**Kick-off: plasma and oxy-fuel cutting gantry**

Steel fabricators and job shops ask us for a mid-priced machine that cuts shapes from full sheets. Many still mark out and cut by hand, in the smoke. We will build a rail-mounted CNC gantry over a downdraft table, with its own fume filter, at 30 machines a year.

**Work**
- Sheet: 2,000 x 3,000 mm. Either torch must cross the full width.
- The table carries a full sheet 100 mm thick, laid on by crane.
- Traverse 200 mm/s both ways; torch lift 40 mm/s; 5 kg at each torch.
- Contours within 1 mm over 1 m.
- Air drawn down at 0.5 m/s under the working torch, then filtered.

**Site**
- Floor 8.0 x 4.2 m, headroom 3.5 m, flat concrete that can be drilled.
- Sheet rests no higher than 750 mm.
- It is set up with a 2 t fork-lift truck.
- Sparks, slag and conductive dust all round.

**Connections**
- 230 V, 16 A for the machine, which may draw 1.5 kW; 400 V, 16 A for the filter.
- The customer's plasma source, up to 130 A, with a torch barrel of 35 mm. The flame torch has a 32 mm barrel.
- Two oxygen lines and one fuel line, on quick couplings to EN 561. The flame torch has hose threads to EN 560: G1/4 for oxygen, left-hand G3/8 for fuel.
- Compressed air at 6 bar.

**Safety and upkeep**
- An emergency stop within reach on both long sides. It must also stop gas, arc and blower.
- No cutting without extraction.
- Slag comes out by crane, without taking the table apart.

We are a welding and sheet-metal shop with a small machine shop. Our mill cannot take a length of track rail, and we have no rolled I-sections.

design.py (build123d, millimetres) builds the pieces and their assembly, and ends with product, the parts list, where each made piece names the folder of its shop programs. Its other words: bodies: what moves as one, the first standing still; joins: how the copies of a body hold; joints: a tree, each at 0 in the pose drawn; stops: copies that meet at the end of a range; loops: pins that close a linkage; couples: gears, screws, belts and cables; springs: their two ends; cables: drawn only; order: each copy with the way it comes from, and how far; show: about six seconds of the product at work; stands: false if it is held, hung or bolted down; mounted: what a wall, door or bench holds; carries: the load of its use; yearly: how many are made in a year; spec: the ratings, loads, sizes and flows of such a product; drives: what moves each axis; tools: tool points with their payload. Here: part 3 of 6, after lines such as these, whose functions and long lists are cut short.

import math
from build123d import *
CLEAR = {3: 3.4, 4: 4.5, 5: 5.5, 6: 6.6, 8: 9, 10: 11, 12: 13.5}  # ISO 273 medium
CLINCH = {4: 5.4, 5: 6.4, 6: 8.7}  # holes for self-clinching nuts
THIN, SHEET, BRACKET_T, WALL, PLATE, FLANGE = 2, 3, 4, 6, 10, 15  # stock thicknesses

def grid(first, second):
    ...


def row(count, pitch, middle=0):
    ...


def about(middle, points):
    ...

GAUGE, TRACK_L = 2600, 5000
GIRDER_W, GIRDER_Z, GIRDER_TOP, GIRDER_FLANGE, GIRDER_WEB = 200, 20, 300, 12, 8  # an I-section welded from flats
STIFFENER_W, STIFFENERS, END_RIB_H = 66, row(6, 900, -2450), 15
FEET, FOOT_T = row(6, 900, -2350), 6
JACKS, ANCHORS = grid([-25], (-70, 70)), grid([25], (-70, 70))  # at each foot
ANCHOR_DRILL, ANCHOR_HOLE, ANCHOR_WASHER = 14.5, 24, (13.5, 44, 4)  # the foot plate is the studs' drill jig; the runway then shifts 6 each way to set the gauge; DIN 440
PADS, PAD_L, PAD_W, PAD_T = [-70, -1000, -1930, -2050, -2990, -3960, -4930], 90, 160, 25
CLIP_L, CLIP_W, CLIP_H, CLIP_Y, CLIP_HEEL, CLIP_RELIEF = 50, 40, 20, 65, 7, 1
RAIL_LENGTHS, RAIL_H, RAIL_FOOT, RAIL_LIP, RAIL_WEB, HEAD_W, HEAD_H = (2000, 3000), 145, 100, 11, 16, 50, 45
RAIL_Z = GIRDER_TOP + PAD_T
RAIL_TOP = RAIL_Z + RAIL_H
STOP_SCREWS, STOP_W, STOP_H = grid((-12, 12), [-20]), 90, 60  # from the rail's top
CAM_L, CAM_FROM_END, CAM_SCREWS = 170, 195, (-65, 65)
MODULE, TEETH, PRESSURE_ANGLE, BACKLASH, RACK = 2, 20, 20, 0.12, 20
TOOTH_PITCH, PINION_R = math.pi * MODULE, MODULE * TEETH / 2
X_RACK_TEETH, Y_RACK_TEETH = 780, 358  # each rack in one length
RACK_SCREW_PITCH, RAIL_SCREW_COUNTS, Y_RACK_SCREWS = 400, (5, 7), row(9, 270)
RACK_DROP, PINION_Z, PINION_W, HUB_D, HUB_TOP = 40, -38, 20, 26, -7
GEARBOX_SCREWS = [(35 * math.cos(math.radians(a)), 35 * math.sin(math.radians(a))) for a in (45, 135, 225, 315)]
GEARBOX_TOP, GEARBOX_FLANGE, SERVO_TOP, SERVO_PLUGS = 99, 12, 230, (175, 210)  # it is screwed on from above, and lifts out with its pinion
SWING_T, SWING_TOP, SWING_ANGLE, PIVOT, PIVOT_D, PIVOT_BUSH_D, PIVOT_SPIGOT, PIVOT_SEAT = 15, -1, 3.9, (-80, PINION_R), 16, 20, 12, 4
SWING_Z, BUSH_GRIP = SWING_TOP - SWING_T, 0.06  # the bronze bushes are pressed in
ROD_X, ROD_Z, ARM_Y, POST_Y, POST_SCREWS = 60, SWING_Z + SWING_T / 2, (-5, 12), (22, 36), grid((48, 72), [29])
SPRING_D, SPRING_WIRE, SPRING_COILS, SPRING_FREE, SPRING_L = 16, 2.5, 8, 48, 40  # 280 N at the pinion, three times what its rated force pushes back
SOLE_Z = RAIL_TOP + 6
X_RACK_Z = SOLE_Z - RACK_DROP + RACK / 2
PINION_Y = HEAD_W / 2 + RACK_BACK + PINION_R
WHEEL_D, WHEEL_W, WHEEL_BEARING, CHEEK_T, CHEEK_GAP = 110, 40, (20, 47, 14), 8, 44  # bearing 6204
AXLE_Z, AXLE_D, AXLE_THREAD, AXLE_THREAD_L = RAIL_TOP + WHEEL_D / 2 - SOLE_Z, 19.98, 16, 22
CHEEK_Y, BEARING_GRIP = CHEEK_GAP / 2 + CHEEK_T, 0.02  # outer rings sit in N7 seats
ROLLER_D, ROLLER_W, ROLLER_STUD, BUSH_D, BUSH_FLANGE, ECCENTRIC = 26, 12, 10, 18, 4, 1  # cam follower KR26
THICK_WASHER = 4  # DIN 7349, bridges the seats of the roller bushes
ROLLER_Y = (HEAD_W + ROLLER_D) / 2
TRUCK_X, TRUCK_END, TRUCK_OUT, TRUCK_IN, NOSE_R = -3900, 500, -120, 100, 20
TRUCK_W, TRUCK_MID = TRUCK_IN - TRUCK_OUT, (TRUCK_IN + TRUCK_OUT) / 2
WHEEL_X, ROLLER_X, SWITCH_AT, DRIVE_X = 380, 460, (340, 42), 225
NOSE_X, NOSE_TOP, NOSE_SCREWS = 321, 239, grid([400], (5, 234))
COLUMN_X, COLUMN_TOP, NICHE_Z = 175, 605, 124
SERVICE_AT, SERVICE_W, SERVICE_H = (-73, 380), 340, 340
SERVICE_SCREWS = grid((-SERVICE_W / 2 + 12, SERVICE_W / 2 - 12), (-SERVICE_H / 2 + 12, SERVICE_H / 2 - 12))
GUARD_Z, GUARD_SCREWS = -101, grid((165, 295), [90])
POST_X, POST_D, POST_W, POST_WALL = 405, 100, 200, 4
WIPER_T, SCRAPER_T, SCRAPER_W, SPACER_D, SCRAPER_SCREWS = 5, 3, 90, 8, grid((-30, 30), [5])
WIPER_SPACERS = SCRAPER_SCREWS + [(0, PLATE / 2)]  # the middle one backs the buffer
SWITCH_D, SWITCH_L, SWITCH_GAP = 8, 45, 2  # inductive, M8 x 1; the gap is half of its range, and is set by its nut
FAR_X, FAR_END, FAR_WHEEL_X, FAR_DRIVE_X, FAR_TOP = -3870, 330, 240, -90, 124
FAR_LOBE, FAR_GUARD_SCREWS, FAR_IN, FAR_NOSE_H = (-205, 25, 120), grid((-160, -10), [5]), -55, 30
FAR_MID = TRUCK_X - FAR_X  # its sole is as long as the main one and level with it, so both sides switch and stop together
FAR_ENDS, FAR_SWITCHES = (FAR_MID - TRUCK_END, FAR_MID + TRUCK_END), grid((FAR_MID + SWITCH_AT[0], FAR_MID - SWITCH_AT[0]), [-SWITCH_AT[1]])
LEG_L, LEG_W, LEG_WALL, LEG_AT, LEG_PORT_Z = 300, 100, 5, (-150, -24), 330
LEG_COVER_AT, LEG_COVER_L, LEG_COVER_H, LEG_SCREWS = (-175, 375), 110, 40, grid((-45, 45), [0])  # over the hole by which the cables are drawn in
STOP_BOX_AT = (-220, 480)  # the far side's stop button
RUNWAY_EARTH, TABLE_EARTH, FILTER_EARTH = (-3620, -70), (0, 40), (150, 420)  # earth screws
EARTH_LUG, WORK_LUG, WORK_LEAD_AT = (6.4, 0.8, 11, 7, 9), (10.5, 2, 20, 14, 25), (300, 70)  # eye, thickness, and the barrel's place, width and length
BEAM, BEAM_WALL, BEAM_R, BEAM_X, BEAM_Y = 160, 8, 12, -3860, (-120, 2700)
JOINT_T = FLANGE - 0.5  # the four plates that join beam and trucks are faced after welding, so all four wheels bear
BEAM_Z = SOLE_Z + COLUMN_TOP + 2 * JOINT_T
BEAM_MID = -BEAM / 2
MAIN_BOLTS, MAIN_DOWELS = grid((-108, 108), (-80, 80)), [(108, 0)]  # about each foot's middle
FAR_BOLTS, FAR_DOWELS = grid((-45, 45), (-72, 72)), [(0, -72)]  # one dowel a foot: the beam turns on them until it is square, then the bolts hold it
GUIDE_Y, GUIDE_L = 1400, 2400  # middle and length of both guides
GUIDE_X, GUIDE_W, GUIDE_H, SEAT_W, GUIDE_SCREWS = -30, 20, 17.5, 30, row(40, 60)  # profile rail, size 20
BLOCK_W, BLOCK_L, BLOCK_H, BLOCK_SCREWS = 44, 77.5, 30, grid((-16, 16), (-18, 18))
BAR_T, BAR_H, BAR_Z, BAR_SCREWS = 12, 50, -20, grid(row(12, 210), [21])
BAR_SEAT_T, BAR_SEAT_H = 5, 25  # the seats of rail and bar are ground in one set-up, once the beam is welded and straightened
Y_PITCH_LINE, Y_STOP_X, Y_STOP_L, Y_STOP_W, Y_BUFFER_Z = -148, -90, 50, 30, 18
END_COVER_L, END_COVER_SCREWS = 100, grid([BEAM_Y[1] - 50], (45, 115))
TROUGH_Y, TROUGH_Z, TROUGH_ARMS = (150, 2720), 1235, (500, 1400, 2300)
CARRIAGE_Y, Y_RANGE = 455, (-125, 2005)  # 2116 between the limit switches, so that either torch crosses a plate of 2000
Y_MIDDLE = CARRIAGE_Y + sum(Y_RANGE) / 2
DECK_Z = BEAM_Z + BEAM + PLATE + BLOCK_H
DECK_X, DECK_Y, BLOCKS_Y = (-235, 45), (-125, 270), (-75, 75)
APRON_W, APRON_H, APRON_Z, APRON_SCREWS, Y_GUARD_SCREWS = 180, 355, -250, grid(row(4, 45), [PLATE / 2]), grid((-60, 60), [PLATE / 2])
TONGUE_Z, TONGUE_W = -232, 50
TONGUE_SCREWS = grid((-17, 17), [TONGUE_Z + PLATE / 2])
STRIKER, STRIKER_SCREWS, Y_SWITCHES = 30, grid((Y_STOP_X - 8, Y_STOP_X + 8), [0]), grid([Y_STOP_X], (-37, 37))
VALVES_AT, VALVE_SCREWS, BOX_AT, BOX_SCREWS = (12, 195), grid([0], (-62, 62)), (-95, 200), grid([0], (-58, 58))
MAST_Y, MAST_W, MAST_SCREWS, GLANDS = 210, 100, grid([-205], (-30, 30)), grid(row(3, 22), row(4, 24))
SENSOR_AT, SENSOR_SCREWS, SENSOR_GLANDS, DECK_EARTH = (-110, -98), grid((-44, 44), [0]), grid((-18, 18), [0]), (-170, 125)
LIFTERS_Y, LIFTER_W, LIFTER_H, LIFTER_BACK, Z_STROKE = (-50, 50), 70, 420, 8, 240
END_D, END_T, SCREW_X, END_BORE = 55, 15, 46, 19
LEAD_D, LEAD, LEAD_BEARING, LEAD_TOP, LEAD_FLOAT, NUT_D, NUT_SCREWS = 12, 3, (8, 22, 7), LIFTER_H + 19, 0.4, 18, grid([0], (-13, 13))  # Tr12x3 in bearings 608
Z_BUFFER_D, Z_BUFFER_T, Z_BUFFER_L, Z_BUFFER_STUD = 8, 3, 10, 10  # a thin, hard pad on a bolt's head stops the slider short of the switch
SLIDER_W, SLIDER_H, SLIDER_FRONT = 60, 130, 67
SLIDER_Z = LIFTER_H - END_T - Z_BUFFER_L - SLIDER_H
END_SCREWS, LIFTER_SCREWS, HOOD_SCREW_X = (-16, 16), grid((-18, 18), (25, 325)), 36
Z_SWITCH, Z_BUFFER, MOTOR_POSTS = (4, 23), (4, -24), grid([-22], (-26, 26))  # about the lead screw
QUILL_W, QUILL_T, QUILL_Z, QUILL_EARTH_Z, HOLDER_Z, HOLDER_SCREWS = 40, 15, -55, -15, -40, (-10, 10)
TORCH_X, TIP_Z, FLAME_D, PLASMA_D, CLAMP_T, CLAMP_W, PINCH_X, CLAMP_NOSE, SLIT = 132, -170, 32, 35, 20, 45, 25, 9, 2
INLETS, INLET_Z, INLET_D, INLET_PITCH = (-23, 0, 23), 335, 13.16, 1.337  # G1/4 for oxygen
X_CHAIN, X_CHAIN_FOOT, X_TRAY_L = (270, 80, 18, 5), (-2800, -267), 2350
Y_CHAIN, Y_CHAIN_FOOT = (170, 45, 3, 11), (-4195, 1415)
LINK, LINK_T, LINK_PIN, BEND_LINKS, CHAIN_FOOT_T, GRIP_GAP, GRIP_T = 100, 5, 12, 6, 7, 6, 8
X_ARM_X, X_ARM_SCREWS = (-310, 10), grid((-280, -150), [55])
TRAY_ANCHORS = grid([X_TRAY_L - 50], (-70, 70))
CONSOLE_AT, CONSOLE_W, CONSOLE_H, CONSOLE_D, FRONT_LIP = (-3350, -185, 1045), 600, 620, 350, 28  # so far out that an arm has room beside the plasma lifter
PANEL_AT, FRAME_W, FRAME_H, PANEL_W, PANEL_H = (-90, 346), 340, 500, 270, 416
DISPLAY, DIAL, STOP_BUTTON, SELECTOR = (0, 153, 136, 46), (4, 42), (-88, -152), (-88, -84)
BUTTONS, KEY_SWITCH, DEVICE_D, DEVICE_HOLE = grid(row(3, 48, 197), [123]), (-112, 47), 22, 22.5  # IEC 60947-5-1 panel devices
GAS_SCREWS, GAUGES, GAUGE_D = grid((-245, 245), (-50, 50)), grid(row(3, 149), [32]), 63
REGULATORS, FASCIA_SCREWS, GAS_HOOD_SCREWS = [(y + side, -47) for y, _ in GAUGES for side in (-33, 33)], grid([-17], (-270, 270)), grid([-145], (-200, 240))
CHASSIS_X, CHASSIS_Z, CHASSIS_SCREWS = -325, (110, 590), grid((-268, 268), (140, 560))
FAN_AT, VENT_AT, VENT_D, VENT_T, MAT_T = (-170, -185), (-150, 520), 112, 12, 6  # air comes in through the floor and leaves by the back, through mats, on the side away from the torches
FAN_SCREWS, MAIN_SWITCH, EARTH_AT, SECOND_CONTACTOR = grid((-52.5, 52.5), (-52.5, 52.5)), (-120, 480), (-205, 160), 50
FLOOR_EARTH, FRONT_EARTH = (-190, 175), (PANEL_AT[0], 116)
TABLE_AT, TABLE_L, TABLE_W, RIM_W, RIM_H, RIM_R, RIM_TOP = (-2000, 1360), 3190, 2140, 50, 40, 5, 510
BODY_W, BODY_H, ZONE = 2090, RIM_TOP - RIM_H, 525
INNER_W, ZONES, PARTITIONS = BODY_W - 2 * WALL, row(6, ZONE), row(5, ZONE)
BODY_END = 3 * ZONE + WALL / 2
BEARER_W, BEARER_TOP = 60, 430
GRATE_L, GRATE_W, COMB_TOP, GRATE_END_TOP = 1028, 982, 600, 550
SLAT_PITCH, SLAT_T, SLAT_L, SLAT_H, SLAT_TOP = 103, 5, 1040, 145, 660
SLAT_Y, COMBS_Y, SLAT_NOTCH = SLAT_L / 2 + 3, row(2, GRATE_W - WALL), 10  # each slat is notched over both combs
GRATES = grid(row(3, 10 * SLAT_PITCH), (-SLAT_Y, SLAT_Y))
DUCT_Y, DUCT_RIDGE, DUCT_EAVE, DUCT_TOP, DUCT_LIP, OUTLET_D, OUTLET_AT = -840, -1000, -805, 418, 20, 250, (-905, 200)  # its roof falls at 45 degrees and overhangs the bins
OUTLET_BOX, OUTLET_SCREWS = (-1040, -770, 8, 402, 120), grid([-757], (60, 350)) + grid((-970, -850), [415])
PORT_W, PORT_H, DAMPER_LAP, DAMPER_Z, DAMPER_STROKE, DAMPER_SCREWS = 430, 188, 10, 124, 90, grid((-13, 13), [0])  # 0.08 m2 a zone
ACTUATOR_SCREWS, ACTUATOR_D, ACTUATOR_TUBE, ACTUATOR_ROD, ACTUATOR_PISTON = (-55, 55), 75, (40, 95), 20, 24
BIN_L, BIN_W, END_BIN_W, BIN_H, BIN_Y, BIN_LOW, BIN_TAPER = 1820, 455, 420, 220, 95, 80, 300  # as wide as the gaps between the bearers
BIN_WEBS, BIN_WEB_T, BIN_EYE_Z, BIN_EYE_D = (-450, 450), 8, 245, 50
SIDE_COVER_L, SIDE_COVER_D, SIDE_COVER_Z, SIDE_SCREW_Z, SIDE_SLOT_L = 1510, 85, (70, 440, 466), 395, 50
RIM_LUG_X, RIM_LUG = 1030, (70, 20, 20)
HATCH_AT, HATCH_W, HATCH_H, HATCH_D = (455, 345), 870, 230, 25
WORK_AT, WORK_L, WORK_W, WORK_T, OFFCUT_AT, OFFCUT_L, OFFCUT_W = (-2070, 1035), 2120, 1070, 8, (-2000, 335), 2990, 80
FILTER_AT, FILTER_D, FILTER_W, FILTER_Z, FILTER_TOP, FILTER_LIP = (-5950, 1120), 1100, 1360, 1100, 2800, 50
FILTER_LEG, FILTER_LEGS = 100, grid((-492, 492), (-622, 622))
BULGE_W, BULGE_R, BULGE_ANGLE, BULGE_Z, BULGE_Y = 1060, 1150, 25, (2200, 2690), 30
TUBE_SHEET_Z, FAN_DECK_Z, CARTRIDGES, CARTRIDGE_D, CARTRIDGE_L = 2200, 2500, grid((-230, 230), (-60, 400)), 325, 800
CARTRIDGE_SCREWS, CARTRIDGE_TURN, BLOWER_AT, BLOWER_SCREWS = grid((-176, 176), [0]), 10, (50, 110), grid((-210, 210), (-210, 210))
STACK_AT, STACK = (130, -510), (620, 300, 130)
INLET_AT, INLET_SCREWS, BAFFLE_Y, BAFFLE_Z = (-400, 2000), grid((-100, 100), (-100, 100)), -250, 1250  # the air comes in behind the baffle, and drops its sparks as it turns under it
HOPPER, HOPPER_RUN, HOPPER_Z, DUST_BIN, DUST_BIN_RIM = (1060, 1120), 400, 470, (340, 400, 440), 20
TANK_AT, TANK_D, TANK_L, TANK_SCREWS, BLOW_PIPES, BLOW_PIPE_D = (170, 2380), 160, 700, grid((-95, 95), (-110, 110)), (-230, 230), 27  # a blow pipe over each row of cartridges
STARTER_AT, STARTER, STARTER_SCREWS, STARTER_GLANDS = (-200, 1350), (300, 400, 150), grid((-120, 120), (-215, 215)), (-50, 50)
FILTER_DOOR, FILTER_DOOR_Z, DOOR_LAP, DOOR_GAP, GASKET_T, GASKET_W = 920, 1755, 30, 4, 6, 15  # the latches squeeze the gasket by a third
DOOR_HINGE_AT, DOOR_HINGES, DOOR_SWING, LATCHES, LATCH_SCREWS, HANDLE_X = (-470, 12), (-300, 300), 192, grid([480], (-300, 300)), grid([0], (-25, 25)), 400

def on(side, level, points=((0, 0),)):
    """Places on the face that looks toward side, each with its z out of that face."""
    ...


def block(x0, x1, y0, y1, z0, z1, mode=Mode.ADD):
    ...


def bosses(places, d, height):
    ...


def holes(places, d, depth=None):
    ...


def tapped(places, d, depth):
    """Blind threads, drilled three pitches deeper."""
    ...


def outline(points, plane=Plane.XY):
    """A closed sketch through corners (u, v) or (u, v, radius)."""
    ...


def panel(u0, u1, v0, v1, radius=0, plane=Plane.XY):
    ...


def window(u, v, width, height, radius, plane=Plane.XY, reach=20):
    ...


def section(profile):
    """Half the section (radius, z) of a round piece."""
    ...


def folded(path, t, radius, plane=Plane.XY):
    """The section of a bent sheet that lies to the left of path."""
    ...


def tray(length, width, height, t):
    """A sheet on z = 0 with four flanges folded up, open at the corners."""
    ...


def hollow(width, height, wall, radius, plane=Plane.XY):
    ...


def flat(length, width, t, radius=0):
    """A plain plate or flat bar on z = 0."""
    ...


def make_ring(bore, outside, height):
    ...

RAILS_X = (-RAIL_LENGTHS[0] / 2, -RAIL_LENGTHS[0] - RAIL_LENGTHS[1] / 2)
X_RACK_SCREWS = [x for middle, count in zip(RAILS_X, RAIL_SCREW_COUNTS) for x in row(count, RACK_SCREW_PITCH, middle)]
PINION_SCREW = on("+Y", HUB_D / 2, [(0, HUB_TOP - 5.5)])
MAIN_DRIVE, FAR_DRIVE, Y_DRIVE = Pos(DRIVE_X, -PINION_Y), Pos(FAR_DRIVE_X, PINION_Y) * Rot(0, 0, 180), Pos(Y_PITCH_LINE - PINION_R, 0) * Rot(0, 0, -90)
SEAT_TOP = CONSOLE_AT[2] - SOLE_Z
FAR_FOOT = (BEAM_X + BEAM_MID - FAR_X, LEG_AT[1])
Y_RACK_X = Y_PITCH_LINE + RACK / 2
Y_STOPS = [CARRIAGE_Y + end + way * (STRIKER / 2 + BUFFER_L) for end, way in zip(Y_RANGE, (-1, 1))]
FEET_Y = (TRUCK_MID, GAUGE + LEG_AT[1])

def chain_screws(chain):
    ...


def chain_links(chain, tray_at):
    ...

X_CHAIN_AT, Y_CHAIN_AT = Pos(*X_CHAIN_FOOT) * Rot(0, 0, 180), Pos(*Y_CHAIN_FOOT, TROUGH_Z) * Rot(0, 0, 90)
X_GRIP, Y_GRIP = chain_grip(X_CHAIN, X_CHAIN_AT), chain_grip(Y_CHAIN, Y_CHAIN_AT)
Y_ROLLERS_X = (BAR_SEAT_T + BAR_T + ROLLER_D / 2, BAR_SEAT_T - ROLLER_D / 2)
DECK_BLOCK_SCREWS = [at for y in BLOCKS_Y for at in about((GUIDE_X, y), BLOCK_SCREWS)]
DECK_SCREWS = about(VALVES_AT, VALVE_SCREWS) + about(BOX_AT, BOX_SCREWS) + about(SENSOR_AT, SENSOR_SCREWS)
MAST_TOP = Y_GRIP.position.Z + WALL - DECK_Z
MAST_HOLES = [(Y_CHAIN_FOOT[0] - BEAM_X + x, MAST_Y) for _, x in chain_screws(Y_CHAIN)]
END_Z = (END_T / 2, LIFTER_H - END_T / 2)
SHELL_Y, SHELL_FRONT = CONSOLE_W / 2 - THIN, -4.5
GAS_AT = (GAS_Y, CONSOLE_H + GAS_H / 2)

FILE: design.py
def make_duct_roof():
    with BuildPart() as part:
        extrude(folded([(DUCT_EAVE, DUCT_TOP + DUCT_RIDGE - DUCT_EAVE), (DUCT_RIDGE, DUCT_TOP), (-INNER_W / 2, DUCT_TOP)], WALL, WALL, Plane.YZ), (ZONE - WALL) / 2, both=True)
    return part.part


def make_table_duct():
    top = DUCT_TOP + DUCT_RIDGE - DUCT_Y - WALL * math.sqrt(2)
    with BuildPart() as part:  # its lip lies under the roof
        extrude(folded([(DUCT_Y, SHEET), (DUCT_Y, top), (DUCT_Y - DUCT_LIP, top + DUCT_LIP)], SHEET, SHEET, Plane.YZ), (ZONE - WALL) / 2, both=True)
        window(0, DAMPER_Z, PORT_W, PORT_H, 15, Plane.XZ.offset(-DUCT_Y), WALL)
    return part.part


def make_damper():
    with BuildPart() as part:  # it shuts the port from inside the duct, out of the slag's way
        extrude(panel(-PORT_W / 2 - DAMPER_LAP, PORT_W / 2 + DAMPER_LAP, -PORT_H / 2 - DAMPER_LAP, PORT_H / 2 + DAMPER_LAP, 15), SHEET)
        holes(on("+Z", SHEET, DAMPER_SCREWS), CLEAR[5])
    return part.part


DAMPER_BACK = 2 * SHEET - BODY_W / 2 - DUCT_Y  # from the actuator's flange, outward
PISTON_Z = ACTUATOR_D - 15 - DAMPER_STROKE


def make_actuator():
    with BuildPart() as part:
        extrude(panel(-64, 64, -14, 14, 5), 5)
        extrude(panel(-46, 46, -36, 36, 8), ACTUATOR_D)
        bosses(on("-Z", 0), *ACTUATOR_TUBE)
        holes(on("-Z", -ACTUATOR_TUBE[1]), ACTUATOR_ROD + 0.06, ACTUATOR_TUBE[1])
        block(*row(2, ACTUATOR_PISTON + 0.06) * 2, PISTON_Z, PISTON_Z + 10 + DAMPER_STROKE, Mode.SUBTRACT)
        holes(on("+Z", 5, grid(ACTUATOR_SCREWS, [0])), CLEAR[5])
    return part.part


def make_actuator_hub():
    with BuildPart() as part:  # the push rod; its square end keeps it from turning
        bosses(on("+Z", DAMPER_BACK), 36, 8)
        bosses(on("+Z", DAMPER_BACK), ACTUATOR_ROD, PISTON_Z - DAMPER_BACK)
        block(*row(2, ACTUATOR_PISTON) * 2, PISTON_Z, PISTON_Z + 10)
        holes(on("-Z", DAMPER_BACK, DAMPER_SCREWS), 5, 8)
    return part.part


def make_long_rim():
    with BuildPart() as part:
        extrude(hollow(RIM_W, RIM_H, SHEET, RIM_R, Plane.YZ), TABLE_L / 2 - RIM_W, both=True)
    return part.part


def make_end_rim():
    with BuildPart() as part:
        extrude(hollow(RIM_W, RIM_H, SHEET, RIM_R, Plane.YZ), TABLE_W / 2 - RIM_W, both=True)
    return part.part


def make_rim_corner():
    with BuildPart() as part:
        extrude(outline([(0, 0), (RIM_W, 0), (RIM_W, RIM_W, RIM_W - 5), (0, RIM_W)]), RIM_H)
    return part.part


def make_rim_lug():
    return flat(*RIM_LUG)


def make_side_cover():
    low, eave, top = SIDE_COVER_Z
    with BuildPart() as part:
        extrude(folded([(-1, top), (-SIDE_COVER_D, eave), (-SIDE_COVER_D, low), (-20, low)], THIN, THIN, Plane.YZ), SIDE_COVER_L / 2, both=True)
        with BuildSketch(Plane.XZ.offset(SIDE_COVER_D)):
            with Locations(*grid(row(3, ZONE), [SIDE_SCREW_Z])):
                SlotOverall(SIDE_SLOT_L, CLEAR[6])
        extrude(amount=WALL, both=True, mode=Mode.SUBTRACT)
    return part.part


def make_cover_post():
    with BuildPart() as part:
        bosses(on("+Z", 0), 16, SIDE_COVER_D - THIN)
        tapped(on("+Z", SIDE_COVER_D - THIN), 6, 12)
    return part.part


def make_end_board():
    with BuildPart() as part:
        tray(HATCH_W, HATCH_H, HATCH_D, THIN)
    return part.part


def make_comb():
    floor = SLAT_TOP - SLAT_H + SLAT_NOTCH
    slots = [p for x in row(10, SLAT_PITCH) for p in ((x - WALL / 2, COMB_TOP), (x - WALL / 2, floor), (x + WALL / 2, floor), (x + WALL / 2, COMB_TOP))]
    with BuildPart() as part:
        extrude(outline([(GRATE_L / 2, COMB_TOP, 25), (GRATE_L / 2, BEARER_TOP), (-GRATE_L / 2, BEARER_TOP), (-GRATE_L / 2, COMB_TOP, 25), *slots], Plane.XZ), WALL / 2, both=True)
    return part.part


def make_grate_end():
    with BuildPart() as part:
        extrude(panel(WALL - GRATE_W / 2, GRATE_W / 2 - WALL, BEARER_TOP, GRATE_END_TOP, 0, Plane.YZ), WALL / 2, both=True)
        holes(on("+X", 0, grid((-300, 300), [BEARER_TOP + 40])), 30)  # for the crane's hooks
    return part.part


def make_slat():
    with BuildPart() as part:
        block(-SLAT_T / 2, SLAT_T / 2, -SLAT_L / 2, SLAT_L / 2, 0, SLAT_H)
        for y in COMBS_Y:
            window(y, 0, SLAT_NOTCH, 2 * SLAT_NOTCH, 0, Plane.YZ)
    return part.part


def make_slag_bin(width=BIN_W):
    end = -BIN_L / 2
    with BuildPart() as part:  # low at the damper, to leave the air its way
        tray(width, BIN_L, BIN_H, SHEET)
        extrude(outline([(end, BIN_LOW), (end + 2 * SHEET, BIN_LOW), (end + BIN_TAPER, BIN_H), (end, BIN_H)], Plane.YZ), width, both=True, mode=Mode.SUBTRACT)
    return part.part


def make_end_bin():
    return make_slag_bin(END_BIN_W)


def make_bin_web(width=BIN_W):
    x = width / 2 - SHEET
    half = [(x - WALL, SHEET), (x, SHEET + WALL), (x, BIN_H), (BIN_EYE_D, BIN_EYE_Z + BIN_EYE_D, 30)]
    with BuildPart() as part:  # welded to floor and sides, it takes the sling's pull
        extrude(outline(half + [(-u, *rest) for u, *rest in half[::-1]], Plane.XZ), BIN_WEB_T / 2, both=True)
        holes(on("+Y", 0, [(0, BIN_EYE_Z)]), BIN_EYE_D)
    return part.part


def make_end_bin_web():
    return make_bin_web(END_BIN_W)


WORK_CUTS = [(-800, -235, 360, 400), *[(x, 105, 150, 130) for x in (-680, -420, -160, 70, 290, 510, 700, 920)], (-280, 355, 520, 150), (240, 355, 230, 150), (650, 355, 170, 150), (900, 355, 180, 150)]


def make_work_plate():
    with BuildPart() as part:
        extrude(panel(-WORK_L / 2, WORK_L / 2, -WORK_W / 2, WORK_W / 2, 5), WORK_T)
        for cut in WORK_CUTS:
            window(*cut, 10)
    return part.part


def make_offcut():
    return flat(OFFCUT_L, OFFCUT_W, WORK_T, 2)


# Fume filter. Air pulses knock the dust off the cartridges, and it falls through the hopper into the bin
FILTER_WALL_Z = (FILTER_Z + WALL, FILTER_TOP - WALL)


def make_filter_foot():
    return flat(160, 160, PLATE, 8)


def make_filter_leg():
    with BuildPart() as part:
        extrude(hollow(FILTER_LEG, FILTER_LEG, POST_WALL, 2 * POST_WALL), FILTER_Z - PLATE)
        holes(on("-X", -FILTER_LEG / 2, [(0, 40)]), 6, 10)  # vent
    return part.part


def filter_deck(inset):
    extrude(panel(inset - FILTER_D / 2, FILTER_D / 2 - inset, inset - FILTER_W / 2, FILTER_W / 2 - inset, WALL), WALL)


def make_filter_base():
    with BuildPart() as part:
        filter_deck(0)
        window(0, 0, *HOPPER, 0)
    return part.part


HOPPER_SLANT, HOPPER_LEAN = math.hypot(HOPPER_RUN, FILTER_Z - HOPPER_Z), math.degrees(math.atan2(HOPPER_RUN, FILTER_Z - HOPPER_Z))
HOPPER_FOOT = HOPPER_Z - SHEET * HOPPER_RUN / HOPPER_SLANT


def hopper_wall(width):
    with BuildPart() as part:
        extrude(outline([(-width / 2, 0), (HOPPER_RUN - width / 2, -HOPPER_SLANT), (width / 2 - HOPPER_RUN, -HOPPER_SLANT), (width / 2, 0)]), SHEET)
    return part.part


def make_hopper_side():
    return hopper_wall(HOPPER[0])


def make_hopper_end():
    return hopper_wall(HOPPER[1])


def bin_rim():
    x, y = DUST_BIN[0] / 2 + DUST_BIN_RIM, DUST_BIN[1] / 2 + DUST_BIN_RIM
    extrude(panel(-x, x, -y, y, 30), -WALL)


def make_hopper_outlet():
    with BuildPart() as part:
        bin_rim()
        window(0, 0, HOPPER[0] - 2 * HOPPER_RUN, HOPPER[1] - 2 * HOPPER_RUN, 0)
    return part.part


def make_dust_bin():
    length, width, height = DUST_BIN
    with BuildPart() as part:
        bin_rim()
        extrude(panel(-length / 2, length / 2, -width / 2, width / 2, 20), -height)
        extrude(panel(1 - length / 2, length / 2 - 1, 1 - width / 2, width / 2 - 1, 19), 1 - height, mode=Mode.SUBTRACT)
    return part.part


def make_bin_clamp():
    with BuildPart() as part:
        extrude(outline([(-15, WALL + 5), (8, WALL + 5, 4), (8, -WALL - 5), (16, -90, 2), (10, -90, 2), (2, -WALL - 5), (-15, -WALL - 5)], Plane.XZ), 15, both=True)
        block(-20, 0, -20, 20, -WALL, WALL, Mode.SUBTRACT)
    return part.part


def make_spark_baffle():
    return flat(FILTER_D - 2 * SHEET, SHEET, TUBE_SHEET_Z - BAFFLE_Z)


def make_tube_sheet():
    with BuildPart() as part:
        filter_deck(SHEET)
        holes(on("+Z", 0, CARTRIDGES), 210)
        holes(on("+Z", 0, [at for middle in CARTRIDGES for at in about(middle, CARTRIDGE_SCREWS)]), 6)
    return part.part


def make_fan_deck():
    with BuildPart() as part:
        filter_deck(SHEET)
        holes(on("+Z", 0, [BLOWER_AT]), 260)
    return part.part


def make_filter_roof():
    with BuildPart() as part:
        filter_deck(0)
        holes(on("+Z", 0, [BLOWER_AT]), 440)
        holes(on("+Z", 0, about(BLOWER_AT, BLOWER_SCREWS)), 6)
        holes(on("+Z", 0, [FILTER_EARTH]), 6)
        window(*STACK_AT, STACK[0] - 40, STACK[1] - 40, 20)
    return part.part


TANK_HOLES, DOOR_TOP = [(TANK_AT[0] + v, TANK_AT[1] + u) for u, v in TANK_SCREWS], DOOR_GAP + SHEET
LATCH_HOLES = [at for latch in LATCHES for at in about(latch, LATCH_SCREWS)]


def filter_face(back):
    x, y = FILTER_D / 2, FILTER_W / 2
    turned_round = lambda points: on("+X", x, [(-u, z) for u, z in points])
    with BuildPart() as part:
        extrude(folded([(x - FILTER_LIP, -y), (x, -y), (x, y), (x - FILTER_LIP, y)], SHEET, SHEET, Plane.XY.offset(FILTER_WALL_Z[0])), FILTER_WALL_Z[1] - FILTER_WALL_Z[0])
        if back:
            holes(turned_round([INLET_AT]), OUTLET_D - 6)
            holes(turned_round(about(TANK_AT, grid(BLOW_PIPES, [0]))), BLOW_PIPE_D + 0.5)
            holes(turned_round(about(INLET_AT, INLET_SCREWS) + TANK_HOLES), CLINCH[6])
    return part.part


def make_filter_face():
    return filter_face(False)


def make_filter_back():
    return filter_face(True)


def filter_side(door):
    with BuildPart() as part:
        extrude(panel(FILTER_LIP - FILTER_D / 2, FILTER_D / 2 - FILTER_LIP, *FILTER_WALL_Z, 0, Plane.XZ), SHEET / 2, both=True)
        if door:
            window(0, FILTER_DOOR_Z, FILTER_DOOR - 2 * DOOR_LAP, FILTER_DOOR - 2 * DOOR_LAP, 10, Plane.XZ)
        holes(on("+Y", 0, about((0, FILTER_DOOR_Z), LATCH_HOLES) if door else about(STARTER_AT, STARTER_SCREWS)), CLINCH[6])
    return part.part


def make_filter_side():
    return filter_side(False)


def make_filter_door_side():
    return filter_side(True)


def make_filter_door():
    return flat(FILTER_DOOR, FILTER_DOOR, SHEET, 15)


def make_door_gasket():
    with BuildPart() as part:
        extrude(hollow(FILTER_DOOR - DOOR_LAP + GASKET_W, FILTER_DOOR - DOOR_LAP + GASKET_W, GASKET_W, 2 * GASKET_W), -GASKET_T)
    return part.part


def make_door_hinge():
    with BuildPart() as part:  # the half on the wall, with the pin
        bosses(on("-Z", 0), 16, 50)
        block(-8, 4, -DOOR_HINGE_AT[1], 0, -50, 0)
        bosses(on("+Z", 0), 8, 35)
    return part.part


def make_door_knuckle():
    with BuildPart() as part:
        bosses(on("+Z", 0), 16, 50)
        block(0, 30, DOOR_TOP - DOOR_HINGE_AT[1], 0, 0, 50)
        holes(on("-Z", 0), 8.1, 38)
    return part.part


def make_door_handle():
    with BuildPart() as part:
        extrude(folded([(60, 0), (60, 45), (-60, 45), (-60, 0)], 8, 10, Plane.YZ), 8, both=True)
    return part.part


def make_door_latch():
    with BuildPart() as part:
        extrude(panel(-10, 10, -35, 35, 6), SHEET)
        revolve(section([(0, 0), (9, 0), (9, DOOR_TOP), (5, DOOR_TOP), (5, DOOR_TOP + WALL), (8, DOOR_TOP + WALL), (8, DOOR_TOP + WALL + 2), (0, DOOR_TOP + WALL + 2)]), Axis.Z)
        holes(on("+Z", SHEET, LATCH_SCREWS), CLEAR[6])
    return part.part


def make_latch_lever():
    with BuildPart() as part:  # its nose rides up onto the door by the bevels
        extrude(panel(-36, 90, -9, 9, 8, Plane.XY.offset(DOOR_TOP)), WALL)
        for way in (1, -1):
            extrude(outline([(way * 2, DOOR_TOP), (way * 9, DOOR_TOP), (way * 9, DOOR_TOP + 2.5)], Plane.YZ.offset(-12)), -30, mode=Mode.SUBTRACT)
        Hole(5.05)
    return part.part


def make_pulse_tank():
    z, reach = TANK_D / 2 + 20, FILTER_D / 2 + 300
    with BuildPart() as part:  # with two diaphragm valves and their blow pipes; its hollows are left off
        bosses(on("+Y", -TANK_L / 2, [(0, z)]), TANK_D, TANK_L)
        fillet(part.edges().filter_by(GeomType.CIRCLE), 40)
        bosses(on("-Y", -TANK_L / 2, [(0, z)]), INLET_D, 14)
        for y in {y for _, y in TANK_SCREWS}:
            block(-110, 110, y - 20, y + 20, 0, BRACKET_T)
            block(-40, 40, y - 3, y + 3, 0, z)
        bosses(on("+X", 0, grid(BLOW_PIPES, [z])), 70, TANK_D / 2 + 70)
        bosses(on("-Z", z, grid([0], BLOW_PIPES)), BLOW_PIPE_D, z + reach)
        holes(on("-X", -BLOW_PIPE_D / 2, [(y - TANK_AT[0], -FILTER_D / 2 - x) for x, y in CARTRIDGES]), 12, BLOW_PIPE_D / 2)  # nozzles
        holes(on("+Z", BRACKET_T, TANK_SCREWS), CLEAR[6], BRACKET_T)
    return part.part


def make_filter_starter():
    width, height, depth = STARTER
    with BuildPart() as part:
        extrude(panel(-width / 2, width / 2, -height / 2, height / 2, 8), depth)
        with Locations(*[(x, y, BRACKET_T / 2) for x, y in STARTER_SCREWS]):
            Box(24, 34, BRACKET_T)
        bosses(on("+Y", height / 2, grid(STARTER_GLANDS, [depth / 2])) + on("-Y", -height / 2, grid(STARTER_GLANDS, [depth / 2])), 26, 20)
        bosses(on("+Z", depth, [(0, 100)]), 64, 12)  # isolator
        block(-7, 7, 70, 130, depth, depth + 34)
        holes(on("+Z", BRACKET_T, STARTER_SCREWS), CLEAR[6])
    return part.part


BULGE_APEX = BULGE_W / 2 * math.tan(math.radians(BULGE_ANGLE))


def make_fan_bulge():
    with BuildPart() as part:
        extrude(folded([(0, BULGE_W / 2), (BULGE_APEX, 0), (0, -BULGE_W / 2)], THIN, BULGE_R), BULGE_Z[1] - BULGE_Z[0])
    return part.part


def make_bulge_lid():
    with BuildPart() as part:
        extrude(outline([(0, BULGE_W / 2, 1), (BULGE_APEX, 0, BULGE_R), (0, -BULGE_W / 2, 1)]), SHEET)
    return part.part


def make_outlet_hood():
    with BuildPart() as part:
        tray(*STACK, THIN)
        with BuildSketch():
            with GridLocations(36, 0, 15, 1):
                SlotOverall(STACK[1] - 60, 24, rotation=90)
        extrude(amount=THIN, mode=Mode.SUBTRACT)
    return part.part


def make_cartridge():
    r = CARTRIDGE_D / 2
    with BuildPart() as part:  # its pleats are left off
        revolve(section([(105, 0), (r, 0), (r, -CARTRIDGE_L), (0, -CARTRIDGE_L), (0, 10 - CARTRIDGE_L), (105, 10 - CARTRIDGE_L)]), Axis.Z)
        with Locations(*[(x, y, -3) for x, y in CARTRIDGE_SCREWS]):
            Box(32, 40, 6)
        with BuildSketch():  # bayonet slots: it hangs on its slackened screws, and a twist frees it
            for start in (0, 180):
                SlotArc(Edge.make_circle(CARTRIDGE_SCREWS[1][0], Plane.XY, start, start + CARTRIDGE_TURN), CLEAR[6])
        extrude(amount=-6, mode=Mode.SUBTRACT)
    return part.part


def make_blower_motor():
    with BuildPart() as part:
        extrude(panel(-240, 240, -240, 240, 15), 8)
        revolve(section([(0, 0), (150, 0), (150, 24), (112, 30), (112, 210), (130, 210), (130, 290, 25), (0, 290)]), Axis.Z)
        with Locations((0, 0, 125)):
            with PolarLocations(118, 24):
                Box(20, 5, 170)
        block(-55, 55, 100, 185, 80, 200)  # terminal box
        revolve(section([(0, 0), (19.03, 0), (19.03, 50), (60, 50), (60, 190), (0, 190)]), Axis.Z, mode=Mode.SUBTRACT)
        holes(on("+Z", 8, BLOWER_SCREWS), CLEAR[6])
    return part.part


def make_blower_wheel():
    low = FAN_DECK_Z + WALL + 4 - FILTER_TOP
    with BuildPart() as part:
        revolve(section([(0, 189.95), (59, 189.95), (59, 50.05), (19, 50.05), (19, -150), (210, -150), (210, -154), (0, -154)]), Axis.Z)
        revolve(section([(130, low), (210, low), (210, low + 4), (130, low + 4)]), Axis.Z)
        with Locations((0, 0, (low - 150) / 2)):
            with PolarLocations(168, 8):
                Box(90, 3, -low - 154, rotation=(0, 0, 50))
    return part.part


DUCT_START = (TABLE_AT[0] - BODY_END, TABLE_AT[1] + OUTLET_AT[0], OUTLET_AT[1])
DUCT_END = Vector(FILTER_AT[0] - FILTER_D / 2, FILTER_AT[1] + INLET_AT[0], INLET_AT[1]) - Vector(DUCT_START)
FROM_OUTLET = (-OUTLET_AT[0], -OUTLET_AT[1])
AIRFLOW_D, AIRFLOW_PITCH = 20.96, 1.814  # G1/2
AIRFLOW = on("-Y", DUCT_END.Y - OUTLET_D / 2 - 15, [(DUCT_END.X - 350, 1000)])  # a socket on the duct's upright run


def make_fume_duct():
    (x, y, z), (y0, y1, z0, z1, depth) = DUCT_END, OUTLET_BOX
    box = lambda wall, level: panel(y0 + wall, y1 - wall, z0 + wall, z1 - wall, 0, Plane.YZ.offset(level).shift_origin((level, *FROM_OUTLET)))
    with BuildPart() as part:
        with BuildLine() as path:
            FilletPolyline((1 - depth, 0, 0), (x / 6, 0, 0), (x / 2, y, 0), (x - 350, y, 0), (x - 350, y, z), (x, y, z), radius=OUTLET_D)
        with BuildSketch(Plane.YZ.offset(1 - depth)):
            Circle(OUTLET_D / 2)
            Circle(OUTLET_D / 2 - 1, mode=Mode.SUBTRACT)
        sweep(path=path.wire())
        extrude(box(0, 0), -depth)
        block(-WALL, 0, y0 - OUTLET_AT[0], y1 + 25 - OUTLET_AT[0], z0 - OUTLET_AT[1], z1 + 25 - OUTLET_AT[1])
        extrude(box(1, 0), 1 - depth, mode=Mode.SUBTRACT)
        holes(on("-X", -depth), OUTLET_D - 2, 2)
        with Locations(*on("-X", x, [(y, z)])):
            add(make_ring(OUTLET_D - 4, OUTLET_D + 56, BRACKET_T))
        holes(on("-X", 0, about(FROM_OUTLET, OUTLET_SCREWS)) + on("-X", x, about((y, z), INLET_SCREWS)), CLEAR[6], WALL)
        bosses([at * Pos(0, 0, -18) for at in AIRFLOW], 30, 18)
        holes(AIRFLOW, AIRFLOW_D, 25)
    return part.part


def make_airflow_switch():
    with BuildPart() as part:
        bosses(on("-Z", 0), AIRFLOW_D, 15)
        bosses(on("-Z", 0), 12, 90)  # probe
        extrude(panel(-25, 25, -40, 40, 5), 55)
        bosses(on("-Y", -40, [(0, 28)]), 15, 10)  # gland
    return part.part


# Where every copy stands
def each(frames, places=(Location(),)):
    return [frame * place for frame in frames for place in places]


def lifted(places, height):
    return each(places, [Pos(0, 0, height)])


def mesh_turn(drive, rack_middle, teeth):
    """How far a pinion is turned, so that a tooth stands in a gap of its rack."""
    offset = (drive.inverse() * Pos(rack_middle)).position.X + (teeth - 1) / 2 * TOOTH_PITCH
    return Rot(0, 0, -math.degrees(offset % TOOTH_PITCH / PINION_R))


HALF_TURN, UPRIGHT = Rot(0, 0, 180), Plane.YZ.location
RUNWAYS = [Pos(0, 0, 0), Pos(0, GAUGE, 0)]
RUNWAY_FEET, RAIL_PADS = each(RUNWAYS, [Pos(x, 0, 0) for x in FEET]), each(RUNWAYS, [Pos(x, 0, GIRDER_TOP) for x in PADS])
RUNWAY_ENDS = each(RUNWAYS, [at for side, x in (("+X", 0), ("-X", -TRACK_L)) for at in on(side, x, [(0, (GIRDER_Z + GIRDER_TOP) / 2)])])
RAILS = [[Pos(x, 0, RAIL_Z), Pos(x, GAUGE, RAIL_Z) * HALF_TURN] for x in RAILS_X]
RAIL_STOPS = each(RUNWAYS, [Pos(0, 0, RAIL_TOP), Pos(-TRACK_L, 0, RAIL_TOP) * HALF_TURN])
CAMS = [runway * Pos(x, 0, X_RACK_Z) * turn * Pos(0, HEAD_W / 2, 0) for runway, turn in zip(RUNWAYS, (Location(), HALF_TURN)) for x in (-CAM_FROM_END, CAM_FROM_END - TRACK_L)]
TRUCK, FAR_TRUCK, CROSS_BEAM = Pos(TRUCK_X, 0, SOLE_Z), Pos(FAR_X, GAUGE, SOLE_Z), Pos(BEAM_X, 0, BEAM_Z)
CARRIAGE, CONSOLE, TABLE, FILTER = Pos(BEAM_X, CARRIAGE_Y, DECK_Z), Pos(CONSOLE_AT), Pos(*TABLE_AT), Pos(*FILTER_AT)
NOSES = [TRUCK * Pos(0, TRUCK_MID, 0), TRUCK * Pos(0, TRUCK_MID, 0) * HALF_TURN]

LEG_FITTINGS = each([FAR_TRUCK], on("-Y", LEG_AT[1] - LEG_W / 2, [LEG_COVER_AT]) + on("+Y", LEG_AT[1] + LEG_W / 2, [STOP_BOX_AT]))
WHEELS = each([TRUCK], on("+Y", 0, grid((WHEEL_X, -WHEEL_X), [AXLE_Z]))) + each([FAR_TRUCK], on("+Y", 0, grid((FAR_WHEEL_X, -FAR_WHEEL_X), [AXLE_Z])))
WHEEL_BEARINGS = each(WHEELS, [Pos(0, 0, WHEEL_W / 2 - WHEEL_BEARING[2]), Pos(0, 0, -WHEEL_W / 2)])
WIPERS = each([TRUCK, FAR_TRUCK * Pos(FAR_MID, 0, 0)], [turn * Pos(TRUCK_END, 0, 0) for turn in (Location(), HALF_TURN)])
ROLLERS = each([TRUCK], on("+Z", 0, grid((ROLLER_X, -ROLLER_X), (-ROLLER_Y, ROLLER_Y)))) + each([CARRIAGE], each(on("-Z", TONGUE_Z + PLATE, grid(Y_ROLLERS_X, [0])), [Rot(0, 0, 90)]))
DRIVES = [TRUCK * MAIN_DRIVE, FAR_TRUCK * FAR_DRIVE, CARRIAGE * Y_DRIVE]
PINIONS = [drive * mesh_turn(drive, *rack) for drive, rack in zip(DRIVES, [((-TRACK_L / 2, 0, 0), X_RACK_TEETH)] * 2 + [((0, Y_MIDDLE, 0), Y_RACK_TEETH)])]
BEAM_FEET = [CROSS_BEAM * Pos(BEAM_MID, y, 0) for y in FEET_Y]
GUIDE, GUIDE_BAR = CROSS_BEAM * Pos(GUIDE_X, GUIDE_Y, BEAM + PLATE), CROSS_BEAM * Pos(BAR_SEAT_T, GUIDE_Y, 0)
Y_STOP_PLACES = [CROSS_BEAM * Pos(Y_STOP_X, y, BEAM) * turn for y, turn in zip(Y_STOPS, (Location(), HALF_TURN))]
X_LINKS, Y_LINKS = chain_links(X_CHAIN, X_CHAIN_AT), chain_links(Y_CHAIN, Y_CHAIN_AT)
LIFTERS = [CARRIAGE * Pos(DECK_X[1] + PLATE, y, APRON_Z) for y in LIFTERS_Y]
SPINDLES = each(LIFTERS, [Pos(SCREW_X, 0, 0)])
LIFTER_ENDS, SLIDERS, TORCHES = each(SPINDLES, [Location(), *on("-Z", LIFTER_H)]), lifted(SPINDLES, SLIDER_Z), each(LIFTERS, [Pos(TORCH_X, 0, TIP_Z)])
Z_RAILS = each(LIFTERS, [Pos(LIFTER_BACK, 0, LIFTER_H / 2)])
X_SWITCH_Z = X_RACK_Z + RACK / 2 + SWITCH_GAP - SOLE_Z
SWITCHES = (each([TRUCK], on("+Z", X_SWITCH_Z, grid((SWITCH_AT[0], -SWITCH_AT[0]), [SWITCH_AT[1]])))
            + each([CARRIAGE], on("+Z", Y_STOP_W + SWITCH_GAP - RACK_DROP, Y_SWITCHES))
            + each(LIFTER_ENDS, on("-Z", END_T + Z_BUFFER_L - SWITCH_GAP, [Z_SWITCH]))
            + each([FAR_TRUCK], on("+Z", X_SWITCH_Z, FAR_SWITCHES)))
SWITCH_SEATS = [PLATE - X_SWITCH_Z] * 2 + [PLATE + RACK_DROP - Y_STOP_W - SWITCH_GAP] * 2 + [END_T + Z_BUFFER_L - SWITCH_GAP] * 4 + [PLATE - X_SWITCH_Z] * 2  # from each face to its nut
PANEL, GAS_PLATE = CONSOLE * Pos(0, *PANEL_AT) * UPRIGHT, CONSOLE * Pos(0, *GAS_AT) * UPRIGHT
CHASSIS = CONSOLE * Pos(CHASSIS_X, 0, 0) * UPRIGHT
FRONT = CONSOLE * UPRIGHT
VENTS = each([CONSOLE], on("-Z", 0, [FAN_AT]) + on("-X", -CONSOLE_D, [VENT_AT]))
DEVICES = each([FRONT], on("+Z", 0, BUTTONS + [KEY_SWITCH])) + each([PANEL], on("+Z", THIN, [SELECTOR, STOP_BUTTON])) + each([CONSOLE], on("+Y", SHELL_Y, [MAIN_SWITCH]))
GAUGE_PLACES, REGULATOR_PLACES = each([GAS_PLATE], on("+Z", THIN, GAUGES)), each([GAS_PLATE], on("+Z", THIN, REGULATORS))
SERVICE_COVERS = each([TRUCK], on("-Y", TRUCK_OUT, [SERVICE_AT]) + on("+Y", TRUCK_IN, [SERVICE_AT]))
ACTUATORS = each([TABLE], on("-Y", -BODY_W / 2, grid(ZONES, [DAMPER_Z])))
GRATE_PLACES, FILTER_LEG_PLACES = each([TABLE], on("+Z", 0, GRATES)), each([FILTER], on("+Z", 0, FILTER_LEGS))
SLATS = [(x, way * SLAT_Y) for way in (-1, 1) for x in row(30, SLAT_PITCH)]
BINS = [TABLE * Pos(x, BIN_Y, SHEET) for x in ZONES[1:-1]]
END_BINS = [TABLE * Pos(way * (ZONES[-1] - (BIN_W - END_BIN_W) / 2), BIN_Y, SHEET) for way in (-1, 1)]
FILTER_DOOR_AT = FILTER * on("+Y", FILTER_W / 2, [(0, FILTER_DOOR_Z)])[0]
DOOR_HINGE_PLACES = [FILTER * Pos(DOOR_HINGE_AT[0], FILTER_W / 2 + DOOR_HINGE_AT[1], FILTER_DOOR_Z + z) for z in DOOR_HINGES]
LATCH_PLACES = each([FILTER_DOOR_AT], on("+Z", 0, LATCHES))
TANK, STARTER_PLACE = FILTER * on("-X", -FILTER_D / 2, [TANK_AT])[0], FILTER * on("-Y", -FILTER_W / 2, [STARTER_AT])[0]
BLOWER = FILTER * Pos(*BLOWER_AT, FILTER_TOP)
FLOOR_PLUGS = {"Mains plug": (-3190, 56, 130), "Start plug": (-3120, 30, 80), "Work plug": (-5250, 28, 90),
               "Plasma connector": (-3060, 44, 100), "Fuel coupling": (-3010, 24, 70), "Gas coupling": (-2970, 24, 70),
               "Air coupling": (-6600, 24, 70), "Filter plug": (-6200, 56, 130)}  # x, diameter, length
PLUG_Y, COUPLING_PITCH = -900, 40
EARTH_POINTS = (each([CONSOLE], on("-X", -THIN, [FRONT_EARTH])) + each([CHASSIS], on("+Z", 0, [EARTH_AT])) + each([CONSOLE], on("+Z", SHEET, [FLOOR_EARTH]))
                + each(RUNWAYS, on("+Z", GIRDER_Z + GIRDER_FLANGE, [RUNWAY_EARTH]))
                + each([TABLE], on("-X", -BODY_END, [TABLE_EARTH])) + each([FILTER], on("+Z", FILTER_TOP, [FILTER_EARTH]))
                + each([CARRIAGE], on("+Z", PLATE, [DECK_EARTH])) + each(LIFTERS, each(on("-Y", -QUILL_W / 2, [(SLIDER_FRONT + QUILL_T / 2, QUILL_EARTH_Z)]), [Rot(0, 0, -90)])))
WORK_POINT = each([TABLE], on("-X", -BODY_END, [WORK_LEAD_AT]))

PLACES = {
    "Foot plate": RUNWAY_FEET,
    "Bottom flange": lifted(RUNWAYS, GIRDER_Z),
    "Web": each(RUNWAYS, [Pos(-TRACK_L / 2, 0, GIRDER_Z + GIRDER_FLANGE)]),
    "Top flange": each(RUNWAYS, [Pos(-TRACK_L / 2, 0, GIRDER_TOP - GIRDER_FLANGE)]),
    "Stiffener": each(RUNWAYS, [Pos(x, 0, GIRDER_Z + GIRDER_FLANGE) * turn * Pos(0, GIRDER_WEB / 2, 0) for turn in (Location(), HALF_TURN) for x in STIFFENERS]),
    "Runway end": RUNWAY_ENDS,
    "End rib": lifted(RUNWAY_ENDS, GIRDER_WEB),
    "Jack screw": each(RUNWAY_FEET, on("+Z", FOOT_T + 40, JACKS)),
    "Jack nut": each(RUNWAY_FEET, on("+Z", GIRDER_Z + GIRDER_FLANGE, JACKS)),
    "Anchor": each(RUNWAY_FEET, on("+Z", 0, ANCHORS)),
    "Anchor washer": each(RUNWAY_FEET, on("+Z", GIRDER_Z + GIRDER_FLANGE, ANCHORS)),
    "Anchor nut": each(RUNWAY_FEET, on("+Z", GIRDER_Z + GIRDER_FLANGE + ANCHOR_WASHER[2], ANCHORS)),
    "Rail pad": RAIL_PADS,
    "Rail clip": each(lifted(RAIL_PADS, PAD_T), [Location(), HALF_TURN]),
    "Clip bolt": each(RAIL_PADS, on("+Z", PAD_T + CLIP_H, grid([0], (CLIP_Y, -CLIP_Y)))),
    "Short rail": RAILS[0],
    "Long rail": RAILS[1],
    "X rack": [Pos(-TRACK_L / 2, PINION_R - PINION_Y, X_RACK_Z), Pos(-TRACK_L / 2, GAUGE + PINION_Y - PINION_R, X_RACK_Z) * Rot(180, 0, 0)],
    "X rack screw": [at for side, y in (("+Y", HEAD_W / 2 - 8), ("-Y", GAUGE - HEAD_W / 2 + 8)) for at in on(side, y, grid(X_RACK_SCREWS, [X_RACK_Z]))],
    "Rail stop": RAIL_STOPS,
    "Rail stop screw": each(RAIL_STOPS, on("+X", PLATE, STOP_SCREWS)),
    "Switch cam": CAMS,
    "Cam screw": each(CAMS, on("+Y", 25, grid(CAM_SCREWS, [0]))),
    "X tray": [X_CHAIN_AT],
    "Tray anchor": each([X_CHAIN_AT], on("+Z", SHEET, TRAY_ANCHORS)),
    "X chain foot": X_LINKS[:1],
    "X chain link": X_LINKS[1:],
    "Chain anchor": each([X_CHAIN_AT], on("+Z", SHEET + CHAIN_FOOT_T, chain_screws(X_CHAIN))),
    "X chain arm": [TRUCK],
    "X chain arm screw": each([TRUCK], on("-Y", TRUCK_OUT - BRACKET_T, X_ARM_SCREWS)),
    "X chain grip": [X_GRIP],
    "X chain screw": each([X_GRIP], on("+Z", BRACKET_T, chain_screws(X_CHAIN))),
    **{name: on("-Y", PLUG_Y, [(x + k * COUPLING_PITCH, d / 2) for k in range(1 + (name == "Gas coupling"))]) for name, (x, d, _) in FLOOR_PLUGS.items()},
    # trucks
    **{name: [TRUCK] for name in ("Main sole", "Drive guard")},
    "Wheel cheek": [TRUCK * turn * Pos(WHEEL_X, way * (CHEEK_Y - CHEEK_T / 2), 0) for turn in (Location(), HALF_TURN) for way in (1, -1)],
    "Outer side": [TRUCK * Pos(0, TRUCK_OUT + WALL / 2, 0)],
    "Inner side": [TRUCK * Pos(0, TRUCK_IN - WALL / 2, 0)],
    "Column front": [TRUCK * Pos(COLUMN_X - WALL, TRUCK_MID, 0)],
    "Column back": [TRUCK * Pos(-NOSE_X, TRUCK_MID, 0)],
    "Nose wall": [TRUCK * Pos(NOSE_X - WALL, TRUCK_MID, 0)],
    "Nose deck": NOSES,
    "Column head": lifted([TRUCK], COLUMN_TOP),
    "Console post": [TRUCK * Pos(POST_X, TRUCK_MID, NOSE_TOP)],
    "Console seat": lifted([TRUCK], SEAT_TOP),
    "Nose cover": NOSES,
    "Nose screw": each(NOSES, on("+Y", TRUCK_W / 2 + THIN, NOSE_SCREWS) + on("-Y", -TRUCK_W / 2 - THIN, NOSE_SCREWS)),
    "Guard screw": each([TRUCK], on("-Y", TRUCK_OUT - THIN, GUARD_SCREWS)) + each([FAR_TRUCK], on("+Y", FAR_LOBE[2] + THIN, FAR_GUARD_SCREWS)),
    "Pinion shield": DRIVES[:2],
    "Service cover": SERVICE_COVERS,
    "Service screw": each(SERVICE_COVERS, on("+Z", THIN, SERVICE_SCREWS)),
    **{name: [FAR_TRUCK] for name in ("Far sole", "Far guard")},
    "Far cheek": [FAR_TRUCK * Pos(0, way * (CHEEK_Y - CHEEK_T / 2), 0) for way in (1, -1)],
    "Far end": each([FAR_TRUCK], [at for side, way in (("+X", 1), ("-X", -1)) for at in on(side, way * (FAR_END - WALL), [(0, FAR_TOP / 2)])]),
    "Far top": lifted([FAR_TRUCK], FAR_TOP),
    "Leg": [FAR_TRUCK * Pos(*LEG_AT, FAR_TOP)],
    "Leg grommet": each([FAR_TRUCK], on("+Y", LEG_AT[1] + LEG_W / 2, [(FAR_FOOT[0], LEG_PORT_Z)])),
    "Leg cover": LEG_FITTINGS[:1],
    "Stop box": LEG_FITTINGS[1:],
    "Leg screw": each(LEG_FITTINGS, on("+Z", THIN, LEG_SCREWS)),
    "Leg head": [FAR_TRUCK * Pos(*FAR_FOOT, COLUMN_TOP)],
    "Wheel": WHEELS,
    "Wheel bearing outer": WHEEL_BEARINGS,
    "Wheel bearing inner": WHEEL_BEARINGS,
    "Bearing spacer": lifted(WHEELS, WHEEL_BEARING[2] - WHEEL_W / 2),
    "Wheel shim": each(WHEELS, [Pos(0, 0, WHEEL_W / 2), Pos(0, 0, -CHEEK_GAP / 2)]),
    "Axle": lifted(WHEELS, CHEEK_Y),
    "Axle washer": each(WHEELS, on("-Z", -CHEEK_Y)),
    "Axle nut": each(WHEELS, on("-Z", -CHEEK_Y - 3)),
    "Roller bush": ROLLERS[::2],
    "Eccentric bush": each(ROLLERS[1::2], [Pos(-ECCENTRIC, 0, 0)]),
    "Roller stud": lifted(ROLLERS, -BUSH_FLANGE),
    "Roller": lifted(ROLLERS, -BUSH_FLANGE - ROLLER_W - 0.6),
    "Roller washer": [at * Pos(0, 0, (PLATE, -THICK_WASHER)[k % 2]) for k, at in enumerate(ROLLERS)],  # opposite the bush's flange
    "Roller nut": lifted(ROLLERS, PLATE + THICK_WASHER),
    "Wiper felt": WIPERS,
    "Wiper spacer": each(WIPERS, on("+X", 0, WIPER_SPACERS)),
    "Scraper": each(WIPERS, [Pos(WIPER_T, 0, 0)]),
    **{name: each(WIPERS, [Pos(WIPER_T + SCRAPER_T, 0, 0)]) for name in ("X buffer plate", "X buffer")},
    "Scraper screw": each(WIPERS, on("+X", WIPER_T + SCRAPER_T + SHEET, SCRAPER_SCREWS)),
    "Buffer": each(Y_STOP_PLACES, on("+Y", 0, [(0, Y_BUFFER_Z)])),
    "Limit switch": SWITCHES,
    "Switch nut": [at * Pos(0, 0, seat) for at, seat in zip(SWITCHES, SWITCH_SEATS)],
    # drives
    **{name: DRIVES for name in ("Gearbox", "Servo", "Servo rotor", "Swing plate", "Spring post")},
    "Gearbox output": PINIONS,
    "Pinion": PINIONS,
    "Pinion screw": each(PINIONS, PINION_SCREW),
    "Gearbox screw": each(DRIVES, on("+Z", SWING_TOP + GEARBOX_FLANGE, GEARBOX_SCREWS)),
    "Pivot bush": each(DRIVES, [Pos(*PIVOT)]),
    "Pivot pin": each(DRIVES, [Pos(*PIVOT)]),
    "Pivot sleeve": each(DRIVES, [Pos(*PIVOT)]),
    "Pivot screw": each(DRIVES, [Pos(*PIVOT, PLATE + THICK_WASHER)]),
    "Post screw": each(DRIVES, on("-Z", SWING_Z, POST_SCREWS)),
    "Spring rod": each(DRIVES, on("-Y", POST_Y[1] - 1 - 90, [(ROD_X, ROD_Z)])),
    "Position nut": each(DRIVES, on("-Y", POST_Y[0], [(ROD_X, ROD_Z)])),  # locks the rod, and leaves the pinion free to follow its rack
    "Mesh spring": each(DRIVES, on("-Y", ARM_Y[0], [(ROD_X, ROD_Z)])),
    "Spring washer": each(DRIVES, on("-Y", ARM_Y[0] - SPRING_L, [(ROD_X, ROD_Z)])),
    "Spring nut": each(DRIVES, on("-Y", ARM_Y[0] - SPRING_L - 1.6, [(ROD_X, ROD_Z)])),
    # beam
    **{name: [CROSS_BEAM] for name in ("Beam", "Beam end cover")},
    "Main foot": BEAM_FEET[:1],
    "Far foot": BEAM_FEET[1:],
    "Beam cap": each([CROSS_BEAM], on("-Y", BEAM_Y[0], [(BEAM_MID, BEAM / 2)])),
    "Beam dowel": each(BEAM_FEET[:1], on("+Z", -JOINT_T - 12, MAIN_DOWELS)) + each(BEAM_FEET[1:], on("+Z", -JOINT_T - 12, FAR_DOWELS)),
    "Beam washer": each(BEAM_FEET[:1], on("+Z", 0, MAIN_BOLTS)) + each(BEAM_FEET[1:], on("-Z", -2 * JOINT_T, FAR_BOLTS)),
    "Beam bolt": each(BEAM_FEET[:1], on("+Z", 2.5, MAIN_BOLTS)) + each(BEAM_FEET[1:], on("-Z", -2 * JOINT_T - 2.5, FAR_BOLTS)),
    "End cover screw": each([CROSS_BEAM], on("+X", THIN, END_COVER_SCREWS)),
    "Guide seat": lifted([GUIDE], -PLATE),
    "Profile rail": [GUIDE],
    "Profile rail screw": each([GUIDE], on("+Z", GUIDE_H - 8.5, grid([0], GUIDE_SCREWS))),
    "Bar seat": [CROSS_BEAM * Pos(0, GUIDE_Y, 0)],
    "Guide bar": [GUIDE_BAR],
    "Guide bar screw": each([GUIDE_BAR], on("+X", BAR_T, BAR_SCREWS)),
    "Y rack": [CROSS_BEAM * Pos(Y_PITCH_LINE, Y_MIDDLE, BEAM + RACK / 2) * Rot(0, 0, -90)],
    "Y rack screw": each([CROSS_BEAM], on("+Z", BEAM + RACK, about((0, Y_MIDDLE), grid([Y_RACK_X], Y_RACK_SCREWS)))),
    "Y stop": Y_STOP_PLACES,
    "Trough arm": [CROSS_BEAM * Pos(-BEAM, y, 0) for y in TROUGH_ARMS],
    "Y trough": [Y_CHAIN_AT],
    "Y chain foot": Y_LINKS[:1],
    "Y chain link": Y_LINKS[1:],
    "Y chain foot screw": each([Y_CHAIN_AT], on("+Z", SHEET + CHAIN_FOOT_T, chain_screws(Y_CHAIN))),
    "Y chain foot nut": each([Y_CHAIN_AT], on("-Z", 0, chain_screws(Y_CHAIN))),
    "Y chain grip": [Y_GRIP],
    "Y chain screw": each([CARRIAGE], on("+Z", MAST_TOP, MAST_HOLES)),
    # torch carriage
    **{name: [CARRIAGE] for name in ("Carriage deck", "Roller tongue", "Striker", "Chain mast", "Y guard")},
    "Y guard screw": each([CARRIAGE], on("-X", DECK_X[0] - THIN, Y_GUARD_SCREWS)),
    "Guide block": [CARRIAGE * Pos(GUIDE_X, y, -BLOCK_H) for y in BLOCKS_Y],
    "Block screw": each([CARRIAGE], on("+Z", PLATE, DECK_BLOCK_SCREWS + STRIKER_SCREWS)),
    "Carriage apron": [CARRIAGE * Pos(DECK_X[1], 0, 0)],
    "Apron screw": each([CARRIAGE], on("+X", DECK_X[1] + PLATE, APRON_SCREWS + TONGUE_SCREWS)),
    "Mast screw": each([CARRIAGE], on("+Z", PLATE + WALL, about((0, MAST_Y), MAST_SCREWS))),
    "Valve block": [CARRIAGE * Pos(*VALVES_AT, PLATE)],
    "Junction box": [CARRIAGE * Pos(*BOX_AT, PLATE)],
    "Plate sensor": [CARRIAGE * Pos(*SENSOR_AT, PLATE)],
    "Deck screw": each([CARRIAGE], on("+Z", PLATE + 6, DECK_SCREWS)),
    # lifters
    **{name: LIFTERS for name in ("Lifter back", "Lifter hood")},
    "Lifter screw": each(LIFTERS, on("-X", -PLATE, LIFTER_SCREWS)),
    "Lifter end": LIFTER_ENDS,
    "Lifter end screw": each(LIFTERS, on("-X", 0, grid(END_SCREWS, END_Z))),
    "Lead bearing outer": lifted(LIFTER_ENDS, END_T - LEAD_BEARING[2]),
    "Lead bearing inner": lifted(LIFTER_ENDS, END_T - LEAD_BEARING[2]),
    "Z rail": Z_RAILS,
